**Kick-off memo: leakproof 500 ml food box**

Our retail customers want a reusable food storage container with a lid, for leftovers and packed lunches. People who carry soup to work complain that ordinary boxes leak in the bag. It is the trade's 500 ml size, and we plan to sell 500,000 a year.

What it must do:

- Hold 500 ml with the lid closed, and show its contents from outside.
- Full of water, not leak in any position, both when new and after a month left closed.
- Open and close by hand, with no more than 30 N from a finger, once a day for five years.
- Stay shut when a full box is snatched up by one edge of its lid. Allow 30 N of pull there.
- Measure no more than 150 × 115 × 80 mm closed, to suit lunch bags and freezer drawers, and weigh no more than 90 g empty.
- Stack four high when full. With the lids off, ten empty boxes must nest within 400 mm and come apart by hand.
- Stand the freezer at −20 °C, the dishwasher, and the microwave with the lid off, where hot fat may briefly bring it to 120 °C.
- Come apart for washing without tools wherever food can get in.
- Meet Regulation (EU) No 10/2011 for plastics, and the matching food-contact rules for anything else.

The factory cost, packed, should stay under €0.80. Nothing we already sell has to fit it.

We have our own toolroom, injection presses from 50 to 400 tonnes (one of them two-component), ultrasonic welding, pad printing and packing benches. Regular suppliers do thermoforming, blow moulding, wire and sheet-metal parts, glassware, extrusions, and rubber and silicone goods.

## Design

## What the box has to withstand

- **Water.** The inside diagonal is about 155 mm, so the head in any position stays below 0.016 bar. I design the seal for 0.02 bar.
- **Stack.** Three full boxes of about 0.6 kg press on the lowest lid with 18 N. I take 20 N.
- **Snatch.** 30 N on one side, plus that side's share of the seal's push.
- **Use.** Five years of daily opening is about 1,800 cycles.

## A rectangle, because the bag is shallow

A round box 115 mm across loses about 5 mm a side to its latch and 5 mm to rim and wall. That leaves a 95 mm mouth, and with leaning walls 500 ml needs 77 mm of depth. Floor and lid add 7 mm, so it stands 84 mm high against 80 allowed.

A rectangular rim of 125 × 92 mm does it in 70 mm. The tub holds about 503 ml up to its flange, and the hollow under the lid adds some 43 ml.

## Holding the lid down all the way round

| Option | Verdict |
|---|---|
| Press-on lid, no gasket | Cheapest, but the seal depends on moulded fit over 125 mm. Rejected for soup |
| Two flaps, on the long sides | Leaves about 136 mm of rim unheld round each end |
| Four separate clips | Holds well, but means two million clips a year to mould and fit |
| Four flaps moulded with the lid | Leaves about 47 mm unheld at each corner, with no clips to fit. **Chosen** |

The cost aim decides between the last two. The corners have no flap, so the rim is a channel about 10 mm deep to carry the load across them.

## A seal that is soft and comes out

A soft seal moulded onto the lid on the two-component press would save a part, but it could not be taken out for washing. I choose a loose silicone ring of hollow cord, 3.9 × 5.3 mm with a 0.7 mm wall. A solid cord would push much harder on the flaps for the same squeeze.

The groove narrows from 3.9 mm at its mouth to 3.6 mm at the roof, so it pinches the ring without glue. A notch in the inner skirt, 8 mm wide, exposes the ring's lower edge for picking out.

The tub's lip enters the cord by 1.5 mm, or 28% of its height. I estimate that the seal pushes back with about 66 N in all, and that flaps, rim and catches give about 0.4 mm, leaving 20 to 22%.

Stops on the lid hang 0.15 mm above the tub's flange. They limit the squeeze there to 1.65 mm (31%), whatever is stacked on top.

## A hinge that bends and a latch that snaps

Each flap hangs on a web 0.35 mm thick and 1.5 mm long. Bending it through 110° strains its skin by 0.175 × 1.92 / 1.5 = 22%. Polypropylene takes this repeatedly if the melt has flowed across the web and lined up its chains. A slot in the middle of each web holds back the nearest melt, so the fronts meet in the flap and not in the hinge.

Closed, the web hangs plumb over the catch's edge, so the seal's push is plain tension. The short flap is the worst: its web is 52 − 20 = 32 mm wide. The snatch plus about 17 N from the seal gives 47 / (32 × 0.35) = 4.2 MPa.

The tip is 25.25 mm below the hinge and the hook 11.25 mm, so a finger gains 2.2 times. A 30 N push puts 67 N on the catch.

A bead on the hook rises 0.66 mm behind the catch. The lid can sink only 0.15 mm from its drawn height, so the flap itself must flex about 0.5 mm before it lets go. Pressing on the lid does not open the latch.

## Nesting and stacking

A 1.4 mm wall leaning 3° wedges in the next tub at 1.4 / tan 3° = 26.7 mm of pitch. Four ribs on the end walls land on the lip below at 30 mm, before that happens. Ten tubs then stand 64.8 + 9 × 30 = 335 mm high. At 2° they would wedge at 40 mm and stand about 425 mm, over the limit.

Closed boxes stack with the floor of one inside the sunken panel of the next. The foot rib lands 7.5 mm in from the panel's edge, near the stiff rim.

## Materials and processes

A glass tub with 3 mm walls would weigh over 200 g. Polystyrene softens below 120 °C. Polypropylene melts only at about 145 to 165 °C, depending on the grade, though it softens before that, and makes the hinge, and a clarified grade shows the food. Walls of 2 mm throughout would bring the box to about 100 g, so most are 1.2 to 1.4 mm.

| Piece | Material | Process | What it asks of the shape |
|---|---|---|---|
| Tub | Clarified random copolymer polypropylene, food grade | Injection moulding, hot tip under the middle of the floor | Even wall, draft, parting at the flange and clear of the sealing lip |
| Lid with flaps | Polypropylene, food grade | Injection moulding in one shot, hot tip in the middle of the top; flaps folded down while warm | Flow across each web, hooks that strip off the core |
| Gasket | Silicone, 40 Shore A, food grade | Bought: extruded, cut to 375 mm, joined, post-cured | Stock section, even wall |

Thermoforming the tub would need cheaper tools, but the lip, the catches and the channel behind them need shape on both faces.

The lid is moulded with its flaps raised 110° from closed. At 90° the beads would be undercut by 0.66 mm. At 110° it is about 0.24 mm, which strips off without moving cores.

## Putting it together

1. Mould both pieces and flex the hinges while warm.
2. Press the ring into the lid's groove, corners first. Either way up is right.
3. Set the lid on the tub with its flaps raised. Eight small ribs on the lip centre it with 0.3 mm of play.
4. Close the long flaps, then the short ones.
5. Test samples with water, upside down, and pack.

## Check against the brief

| Target | Verdict |
|---|---|
| 500 ml, closed | Met: about 545 ml. Freezing swells 500 ml of soup to about that, so it should be frozen less than full |
| Contents visible | Met: clarified tub |
| No leak, new | To be tested. I estimate 15 to 28% squeeze across moulding tolerances |
| No leak after a month | To be tested. Creep may leave only 9 to 12% squeeze, and less in boxes that start at 15%. The lip's height must be set for those |
| Finger force up to 30 N | To be tested. Estimates: up to 25 N to close, 12 N to open, without suction from hot food |
| Daily for five years | To be tested, also at −20 °C, where polypropylene is stiff and more brittle |
| 30 N snatch | Web at 4.2 MPa; the latch's hold to be tested. Missed if the hand pulls a flap's tip outward, which opens it at about 12 N: the grips must be reshaped so that a snatch takes the rim |
| 150 × 115 × 80 mm | Met: 135 × 102 × 70 mm over the flap tips |
| 90 g | Met: 75 g |
| Four high | The stops protect the seal; panel sag to be tested |
| Ten nested in 400 mm | Height met: 335 mm. Coming apart by hand to be tested, with only 0.17 mm between walls |
| −20 °C, dishwasher, 120 °C | To be tested |
| Comes apart for washing | To be tested: the ring is loose, but the notch bares only 0.7 mm of it to a fingernail. The groove is deep and needs a brush |
| Food contact | Food grades throughout; migration to be tested |
| €0.80 | Not costed. Integral flaps, one-shot moulding and a stock cord serve it, but material, press time, ring and packing must be added up before release |

Trade-offs I accept:

- The corners rely on the rim alone.
- The channel under the tub's flange holds some water when the tub is washed upside down.
- Slight sink marks may show over the hook ribs and at the rim's corners.
- Some small inside corners on the tub stay sharp.

One more point stays open. There is no vent, so food closed in hot will suck the lid down as it cools. Just 0.1 bar would hold it with about 96 N, against 30 N from a finger, so the lid needs a vent or another way to let air in.

design.py (build123d, millimetres) builds the pieces and their assembly, and ends with product, the parts list, where each made piece names the folder of its shop programs. Its other words: bodies: what moves as one, the first standing still; joins: how the copies of a body hold; joints: a tree, each at 0 in the pose drawn; after: joints that move first; holds_by: the pair that keeps a setting, or hand, or load; lifts_off: kept on by its weight, or free to be pulled out; stops: copies that meet at the end of a range; order: each copy with the way it comes from, and how far; show: about six seconds of the product at work; set: formed after fitting; comes_out: pulls right out; limbs: a latch, tab or flap that bends as part of its piece; carries: the load of its use; yearly: how many are made in a year; spec: the ratings, loads, sizes and flows of such a product.

FILE: design.py
"""Clip-lid food container, 500 ml: a tub, a lid with four flaps on living hinges, and a gasket."""
from math import radians, tan

from build123d import *


# Outline of the lid's rim and the tub's flange; every inset is measured from it
LENGTH, WIDTH, CORNER, HEIGHT = 125, 92, 19, 70
WALL, DRAFT, BLEND, SMALL_BLEND = 1.4, 1, 0.4, 0.25

# Lid
RIM_WIDTH, RIM_ROUND = 7.5, 2.5
SKIRT_Z, SKIRT_INSET = HEIGHT - 9, 0.4
PANEL_Z, PANEL_ROUND = HEIGHT - 3.5, 1.4
FIELD_LENGTH, FIELD_WIDTH, FIELD_CORNER, FIELD_DEPTH = 88, 52, 12, 0.2
GROOVE_OUT, GROOVE_IN, ROOF_Z = 2.2, RIM_WIDTH - WALL, HEIGHT - WALL
PLUG_Z = SKIRT_Z - 1  # lower edge of the inner skirt and of the stops
STOP_INSET, STOP_GAP = 1.1, 0.15  # the gap is all that the latched lid can sink
NOTCH_WIDTH, NOTCH_HEIGHT = 8, 4

# Living hinges: closed, a web hangs straight in the latch's pull; a swing is a flap's angle from there
HINGE_Z, LEDGE = HEIGHT - RIM_ROUND, 1.2
WEB, WEB_LAND, COVE, SLOT_ROUND = 0.35, 1.5, 0.6, 0.5
MOULDED = 110  # the flaps are moulded raised, so that the hooks' beads strip off the core

# Flaps: width, hook length, slot length
LONG_FLAP, SHORT_FLAP = (83, 65, 30), (52, 41, 20)
DROP, NECK = 24.5, 1.8  # from the web to the tip, and to the start of the free edge
FLAP_ROWS = [(0, WEB / 2, -WEB / 2), (1.5, 1.3, 0.3), (6, 3.2, 2), (10, 2.35, 1.1),
             (15, 0, -1.4), (20, 1.4, -0.1), (25.5, 5, 3.3)]
FLAP_TANGENTS = [(0, -1), (0.6, -0.8)]  # at the web and at the tip
# Free edge, as shares of the half width and the drop
FLAP_EDGE = [(0.95, 0.38), (0.84, 0.59), (0.61, 0.79), (0.31, 0.95), (0, 1)]
# Each side: turn about z, distance from the middle, flap
SIDES = {"rear flap": (0, WIDTH / 2, LONG_FLAP), "left flap": (90, LENGTH / 2, SHORT_FLAP),
         "front flap": (180, WIDTH / 2, LONG_FLAP), "right flap": (270, LENGTH / 2, SHORT_FLAP)}

# Latch, outward from the rim and up from the catch's edge, which lies plumb under the web
CATCH_Z = HEIGHT - 14.5
CATCH_IN, CATCH_EDGE, CATCH_LAND = 0.7, LEDGE, 0.2
KNEE, KNEE_ROUND, CATCH_OUT, LEAD_IN = (2.1, 0.9), 3, 2.8, 2.3  # the lead-in flattens toward the edge
HOOK_TIP, HOOK_CREST, HOOK_ROOT = -1.05, -0.05, 2.4
BEAD, BEAD_ROUND = 0.8, 0.5  # it rises behind the catch by four times what the lid can sink
NOSE, TIP_THICK = 0.2, 0.4

# Gasket: a stock hollow cord, 3.9 x 5.3, drawn in its free shape, though the lip dents it and the groove pinches it
GASKET_WIDTH, GASKET_HEIGHT, GASKET_WALL, GASKET_ROUND, SQUEEZE = 3.9, 5.3, 0.7, 1.6, 1.5  # flaps and catches give some squeeze back
SEAL_INSET, GASKET_Z = (GROOVE_OUT + GROOVE_IN) / 2, ROOF_Z - GASKET_HEIGHT

# Tub
TAPER, FLOOR_ROUND = 3, 7
FLANGE_Z, BAND_INSET, BAND_WALL = PLUG_Z - STOP_GAP, 0.5, 1
UNDER_FLANGE_Z = FLANGE_Z - WALL
LIP_INSET, LIP_Z, CREST = SEAL_INSET - WALL / 2, GASKET_Z + SQUEEZE, 0.35
GUIDE_PLAY, GUIDE_WIDTH, GUIDE_HEIGHT = 0.3, 1, 3.2
FOOT_INSET, FOOT_WIDTH, FOOT_HEIGHT, FOOT_DRAFT = 15, 1.2, 0.8, 10
NEST_PITCH, NEST_INSET, NEST_SPREAD, NEST_ROOT, NEST_FOOT = 30, LIP_INSET + 1.25, 16, 1, 0.8


def at_height(body, z):
    """The edges that lie at that height."""
    return body.edges().filter_by_position(Axis.Z, z - 0.01, z + 0.01)


def flats(body, z):
    """The level faces at that height, smallest first."""
    return body.faces().filter_by(Plane.XY).filter_by_position(Axis.Z, z - 0.01, z + 0.01).sort_by(SortBy.AREA)


def side_plane(turn, reach, z):
    """Section plane through the middle of one side: x outward from the rim, y up from z."""
    return Plane(Rot(0, 0, turn) * Pos(0, reach, z) * Plane.YZ.location)


def profile(*corners):
    """A section through corners (x, y), or (x, y, radius) where they are rounded."""
    with BuildSketch(mode=Mode.PRIVATE) as section:
        Polygon(*[corner[:2] for corner in corners], align=None)
        for x, y, radius in (corner for corner in corners if len(corner) == 3):
            fillet(section.vertices().sort_by_distance((x, y))[0], radius)
    return section.sketch


def slab(inset, start, end, taper=DRAFT, edge=0):
    """The outline so far inside the rim, drawn from one height to another with a taper and a rounded far edge."""
    with BuildPart(mode=Mode.PRIVATE) as body:
        with BuildSketch():
            RectangleRounded(LENGTH - 2 * inset, WIDTH - 2 * inset, CORNER - inset)
        extrude(amount=abs(end - start), taper=taper)
        if edge:
            fillet(at_height(body, abs(end - start)), edge)
    return Location((0, 0, start), (180 if end < start else 0, 0, 0)) * body.part


def ring(outer, inner, start, end, taper=DRAFT, edge=0):
    """A rib or groove between two insets, which narrows toward its end."""
    with BuildPart(mode=Mode.PRIVATE) as body:
        add(slab(outer, start, end, taper))
        add(slab(inner - abs(end - start) * tan(radians(taper)), end, start, taper), mode=Mode.SUBTRACT)
        if edge:
            fillet(at_height(body, end), edge)
    return body.part


def cross(long, short):
    """The middle stretch of the long and of the short sides."""
    with BuildPart(mode=Mode.PRIVATE) as body:
        with BuildSketch():
            Rectangle(long, WIDTH)
            Rectangle(LENGTH, short)
        extrude(amount=HEIGHT)
    return body.part


def make_tub():
    with BuildPart() as tub:
        # Tapered body with its flange
        add(slab(LIP_INSET, FLANGE_Z, FOOT_HEIGHT, TAPER, FLOOR_ROUND))
        add(slab(0, UNDER_FLANGE_Z, FLANGE_Z, edge=2 * BLEND))
        # Two ribs behind each short flap land on the lip of the tub below before nested walls wedge
        nest_z = LIP_Z - NEST_PITCH
        with Locations((0, 0, (nest_z + CATCH_Z) / 2)), GridLocations(LENGTH - 2 * NEST_INSET, NEST_SPREAD, 2, 2):
            Cone(NEST_FOOT, NEST_ROOT, CATCH_Z - nest_z)
        # Hollowed to an even wall
        add(slab(LIP_INSET + WALL, FLANGE_Z, FOOT_HEIGHT + WALL, TAPER, FLOOR_ROUND - WALL), mode=Mode.SUBTRACT)
        # Sealing lip, tapering to a round crest
        add(ring(LIP_INSET, LIP_INSET + WALL, FLANGE_Z, LIP_Z, TAPER, CREST))
        fillet(flats(tub, FLANGE_Z)[0].inner_wires()[0].edges(), BLEND)
        # Stiffening band, stepped in under the flange
        add(ring(BAND_INSET, BAND_INSET + BAND_WALL, UNDER_FLANGE_Z, CATCH_Z, edge=BLEND))
        step, channel = flats(tub, UNDER_FLANGE_Z)
        fillet(channel.edges() + step.inner_wires()[0].edges(), SMALL_BLEND)
        # Foot rib
        add(ring(FOOT_INSET, FOOT_INSET + FOOT_WIDTH, FOOT_HEIGHT, 0, FOOT_DRAFT, BLEND))
        margin, floor = flats(tub, FOOT_HEIGHT)
        fillet(floor.edges() + margin.inner_wires()[0].edges(), BLEND)
        top, under, band_middle = FLANGE_Z - CATCH_Z, UNDER_FLANGE_Z - CATCH_Z, BAND_INSET + BAND_WALL / 2
        for turn, reach, (_, hook_length, _) in SIDES.values():
            # Behind each flap the band steps out as the catch, with a lead-in outside and room for the bead inside
            with BuildSketch(side_plane(turn, reach, CATCH_Z)):
                add(profile((HOOK_CREST, BEAD), (CATCH_EDGE, 0, SMALL_BLEND), (CATCH_EDGE + CATCH_LAND, 0, SMALL_BLEND),
                            (*KNEE, KNEE_ROUND), (CATCH_OUT, LEAD_IN, BLEND), (CATCH_OUT, under),
                            (CATCH_OUT - 0.2, top, 2 * BLEND), (-band_middle, top), (-band_middle, BEAD)))
            extrude(amount=hook_length / 2 + 1 + WALL, both=True)
            with BuildSketch(side_plane(turn, reach, CATCH_Z)):
                add(profile((CATCH_IN, 0), (CATCH_IN - 0.05, under, BLEND), (1 - LIP_INSET, under), (1 - LIP_INSET, 0)))
            extrude(amount=hook_length / 2 + 1, both=True, mode=Mode.SUBTRACT)
            # Two ribs on the lip centre the lid
            face = -GROOVE_OUT - GUIDE_PLAY
            with BuildSketch(*[side_plane(turn, reach, FLANGE_Z).offset(way * hook_length / 2) for way in (-1, 1)]):
                Polygon((face, 0), (face - 0.1, GUIDE_HEIGHT / 2), (-SEAL_INSET, GUIDE_HEIGHT), (-SEAL_INSET, 0), align=None)
            extrude(amount=GUIDE_WIDTH / 2, both=True)
    return tub.part


def flow_slot(length):
    """The slot that parts a web, from its root; the round corners lie in the ledge and the flap."""
    with BuildPart(mode=Mode.PRIVATE) as slot:
        with BuildSketch(Plane.XZ), Locations((0, -WEB_LAND / 2)):
            RectangleRounded(length, WEB_LAND + 2 * SLOT_ROUND, SLOT_ROUND)
        extrude(amount=RIM_WIDTH, both=True)
    return slot.part


def make_flap(width, hook_length, slot_length):
    """A flap, hanging from the end of its web: x along the hinge, y outward."""
    with BuildPart(mode=Mode.PRIVATE) as flap:
        # It grows smoothly out of the web, bows round the flange as the latch's spring, and flares out as a finger grip
        with BuildSketch(Plane.YZ, mode=Mode.PRIVATE) as section:
            with BuildLine():
                outer, inner = (Spline([(row[face], -row[0]) for row in FLAP_ROWS], tangents=FLAP_TANGENTS,
                                       tangent_scalars=[1, 1]) for face in (1, 2))
                Line(outer @ 0, inner @ 0)
                Line(outer @ 1, inner @ 1)
            make_face()
        extrude(Pos(-width, 0, 0) * section.sketch, amount=2 * width, dir=(1, 0, 0))
        # Curved free edge, rounded
        with BuildSketch(Plane.XZ):
            with BuildLine():
                half = [(width / 2, -NECK)] + [(x * width / 2, -z * DROP) for x, z in FLAP_EDGE]
                edge = Spline(half + [(-x, z) for x, z in half[-2::-1]],
                              tangents=[(0, -1), (0, 1)], tangent_scalars=[1, 1])
                Line(edge @ 0, edge @ 1)
            make_face()
        extrude(amount=DROP, both=True, mode=Mode.INTERSECT)
        fillet(flap.edges().filter_by_position(Axis.Z, -2 * DROP, -2 * NECK), BLEND)
        # Neck
        extrude(split(section.sketch, Plane.XY.offset(-NECK), mode=Mode.PRIVATE), amount=width / 2, both=True)
        add(Pos(0, 0, WEB_LAND) * flow_slot(slot_length), mode=Mode.SUBTRACT)
        # Hook rib: a seat under the catch, a bead behind it and a nose
        heel = NOSE + TIP_THICK + (CATCH_EDGE - HOOK_TIP) * tan(radians(MOULDED - 90 + 3 * DRAFT))
        with BuildSketch(side_plane(0, -LEDGE, CATCH_Z - HINGE_Z + WEB_LAND)):
            add(profile((HOOK_ROOT, 0), (CATCH_EDGE, 0, SMALL_BLEND), (HOOK_CREST, BEAD, BEAD_ROUND),
                        (HOOK_TIP, -NOSE, SMALL_BLEND), (HOOK_TIP, -NOSE - TIP_THICK, SMALL_BLEND), (CATCH_EDGE + BLEND, -heel)))
        extrude(amount=hook_length / 2, both=True)
        hook_edges = flap.edges().filter_by(lambda edge: abs(edge.length - hook_length) < 0.01)
        fillet(hook_edges.filter_by(GeomType.LINE, reverse=True), BLEND)
    return flap.part


def web_end(swing):
    """Where a flap hangs, from the root of its web."""
    if not swing:
        return Pos(0, 0, -WEB_LAND)
    radius = WEB_LAND / radians(swing)
    return Pos(0, radius, 0) * Rot(swing, 0, 0) * Pos(0, -radius, 0)


def make_hinged_flap(size, swing):
    """A ledge, its web and the flap, from the web's root."""
    width, _, slot_length = size
    with BuildPart(mode=Mode.PRIVATE) as hinged:
        # The ledge runs into the web without a notch: a crown outside, a cove inside
        with BuildSketch(Plane.YZ):
            with BuildLine():
                crown = EllipticalCenterArc((-LEDGE - RIM_ROUND, 0), LEDGE + RIM_ROUND + WEB / 2, RIM_ROUND - 0.05, arc_size=90)
                cove = CenterArc((-WEB / 2 - COVE, 0), COVE, 0, 90)
                Line(crown @ 0, cove @ 0)
                Polyline(cove @ 1, (-LEDGE - STOP_INSET, COVE), crown @ 1)
            make_face()
        extrude(amount=width / 2, both=True)
        add(flow_slot(slot_length), mode=Mode.SUBTRACT)
        with BuildSketch():
            Rectangle(width, WEB)
            Rectangle(slot_length, WEB, mode=Mode.SUBTRACT)
        if swing:
            revolve(axis=Axis((0, WEB_LAND / radians(swing), 0), (1, 0, 0)), revolution_arc=swing)
        else:
            extrude(amount=-WEB_LAND)
        add(web_end(swing) * make_flap(*size))
    return hinged.part


def make_lid(swing=0):
    with BuildPart() as lid:
        # Outer skirt; behind the flaps it steps in, and over the hooks it reaches down as a stop on the flange
        skirt_top = HINGE_Z - SKIRT_INSET
        add(slab(SKIRT_INSET, skirt_top, SKIRT_Z, edge=BLEND))
        add(cross(LONG_FLAP[0] + BLEND, SHORT_FLAP[0] + BLEND), mode=Mode.SUBTRACT)
        add(slab(STOP_INSET, skirt_top, SKIRT_Z))
        add(slab(STOP_INSET, skirt_top, PLUG_Z, edge=SMALL_BLEND) & cross(LONG_FLAP[1], SHORT_FLAP[1]))
        # Rim and inner skirt
        add(slab(0, HINGE_Z, HEIGHT, edge=RIM_ROUND - 0.1))
        add(slab(0, HINGE_Z, HINGE_Z - SKIRT_INSET, 45))
        add(slab(GROOVE_IN - 1, SKIRT_Z, PLUG_Z))
        # Sunken panel; its field is a shallow step, without the matt grain round it
        add(slab(RIM_WIDTH, HEIGHT, PANEL_Z, edge=PANEL_ROUND), mode=Mode.SUBTRACT)
        fillet(flats(lid, HEIGHT)[0].inner_wires()[0].edges(), RIM_ROUND - 0.5)
        with BuildSketch(Plane.XY.offset(PANEL_Z)):
            RectangleRounded(FIELD_LENGTH, FIELD_WIDTH, FIELD_CORNER)
        extrude(amount=-FIELD_DEPTH, taper=45, mode=Mode.SUBTRACT)
        # Gasket groove, and the hollow under the panel
        add(ring(GROOVE_OUT, GROOVE_IN, PLUG_Z, ROOF_Z, edge=BLEND), mode=Mode.SUBTRACT)
        add(slab(RIM_WIDTH - 0.2, PLUG_Z, PANEL_Z - WALL, edge=2 * BLEND), mode=Mode.SUBTRACT)
        fillet(flats(lid, PLUG_Z)[-1].edges(), BLEND)
        # A notch in the inner skirt, to pick the gasket out
        with BuildSketch(Plane.XZ.offset(GROOVE_IN - WIDTH / 2)), Locations((0, PLUG_Z)):
            Ellipse(NOTCH_WIDTH / 2, NOTCH_HEIGHT)
        extrude(amount=2, both=True, mode=Mode.SUBTRACT)
        for turn, reach, size in SIDES.values():
            # The rim is hollowed under each ledge
            with BuildSketch(side_plane(turn, reach, HINGE_Z)):
                add(profile((-STOP_INSET, -SKIRT_INSET), (-STOP_INSET, COVE, COVE), (LEDGE, COVE), (LEDGE, -SKIRT_INSET)))
            extrude(amount=size[0] / 2, both=True, mode=Mode.SUBTRACT)
            add(Rot(0, 0, turn) * Pos(0, reach + LEDGE, HINGE_Z) * make_hinged_flap(size, swing))
    return lid.part


def make_gasket():
    # Closed and alike both ways up; its ends are joined
    with BuildPart() as gasket:
        for wall, mode in (0, Mode.ADD), (GASKET_WALL, Mode.SUBTRACT):
            half = GASKET_WIDTH / 2 - wall
            add(ring(SEAL_INSET - half, SEAL_INSET + half, 0, GASKET_HEIGHT / 2 - wall, 0, GASKET_ROUND - wall), mode=mode)
        mirror(about=Plane.XY)
    return gasket.part


if __name__ == "__main__":
    assembly = Compound(children=[
        Location() * make_tub(),  # Tub-1
        Location() * make_lid(),  # Lid-1
        Location((0, 0, GASKET_Z + GASKET_HEIGHT / 2)) * make_gasket(),  # Gasket-1
    ])

# The flaps are swung up so far in use; forced, their webs would fold further
SWING, LIFT = 100, 35


def flap_limb(name, turn, reach, size):
    """One flap, turning about the middle of its web."""
    # The web bends along its whole land, not about one line
    def turned(x, y, z):
        return list(Vector(x, y, z).rotate(Axis.Z, turn))
    half = size[0] / 2 + BLEND / 4
    root_z = HINGE_Z - WEB_LAND / 2
    corners = turned(-half, reach + (HOOK_TIP - STOP_INSET) / 2, root_z - DROP - 2), turned(half, reach + 8, root_z)
    return {"name": name, "of": "Lid-1", "box": [list(map(min, *corners)), list(map(max, *corners))],
            "at": turned(0, reach + LEDGE, root_z), "axis": turned(1, 0, 0), "range": [0, SWING],
            "holds_by": ["Lid-1", "Tub-1"]}  # its bow stretches 0.45 as the bead snaps under the catch


product = {
    "name": "Clip-lid food container, 500 ml",
    "yearly": 500000,
    "pieces": {
        # A food grade: clarified random copolymer PP
        "Tub": {"folder": "tub", "material": "PP", "finish": "#9dd2e2 clear plastic"},
        "Lid": {"folder": "lid", "material": "PP", "finish": "#00aeef translucent plastic", "set": True},
        "Gasket": {"bought": "hollow silicone lunch-box seal ring 3.9 x 5.3, wall 0.7, 375 long, 40 Shore A, food grade, post-cured",
                   "material": "silicone", "finish": "white rubber", "grams": 4.4},
    },
    "bodies": {"tub": ["Tub-1"], "lid": ["Lid-1", "Gasket-1"]},
    "joins": [["Gasket-1", "Lid-1", "press"]],  # the groove is 0.2 narrower than the cord
    "limbs": [flap_limb(name, *side) for name, side in SIDES.items()],
    "joints": [{"name": "lift", "type": "slide", "on": "tub", "moves": "lid", "at": [0, 0, HEIGHT], "axis": [0, 0, 1],
                "range": [-STOP_GAP, LIFT], "after": dict.fromkeys(SIDES, SWING),
                # Unlatched, it lies on the gasket and lifts off; latched, the gasket presses it up against the hooks
                "lifts_off": True, "comes_out": True, "holds_by": ["Gasket-1", "Tub-1"]}],
    "stops": [{"joint": "lift", "at": -STOP_GAP, "between": ["Lid-1", "Tub-1"]},
              *[{"joint": name, "at": 0, "between": [name, "Tub-1"]} for name in SIDES]],
    "order": [{"put": ["Tub-1"]},
              {"group": "lid", "steps": [{"put": ["Lid-1"]}, {"put": ["Gasket-1"], "from": [0, 0, -1], "travel": LIFT}]},
              {"put": ["@lid"], "from": [0, 0, 1], "travel": LIFT}],  # with the flaps up, which are then closed
    "show": [{"move": dict.fromkeys(SIDES, SWING), "seconds": 1.5}, {"move": {"lift": LIFT}, "seconds": 1.5},
             {"move": {"lift": 0}, "seconds": 1.5}, {"move": dict.fromkeys(SIDES, 0), "seconds": 1.5}],
    "carries": [{"on": ["Lid-1"], "newtons": 20}],  # three full boxes stacked on it
    "spec": {"size": [135, 102, HEIGHT], "grams": 75,
             "loads": [{"joint": name, "newtons": 30} for name in SIDES],
             "flows": [{"of": "water", "bar": 0.02, "in": [0, 0, HEIGHT / 2],
                        "out": [0, (GROOVE_OUT + LIP_INSET - WIDTH) / 2, GASKET_Z - 0.3],
                        "open": {"lift": 2, **dict.fromkeys(SIDES, SWING)}, "shut": {"lift": 0}}]},
}
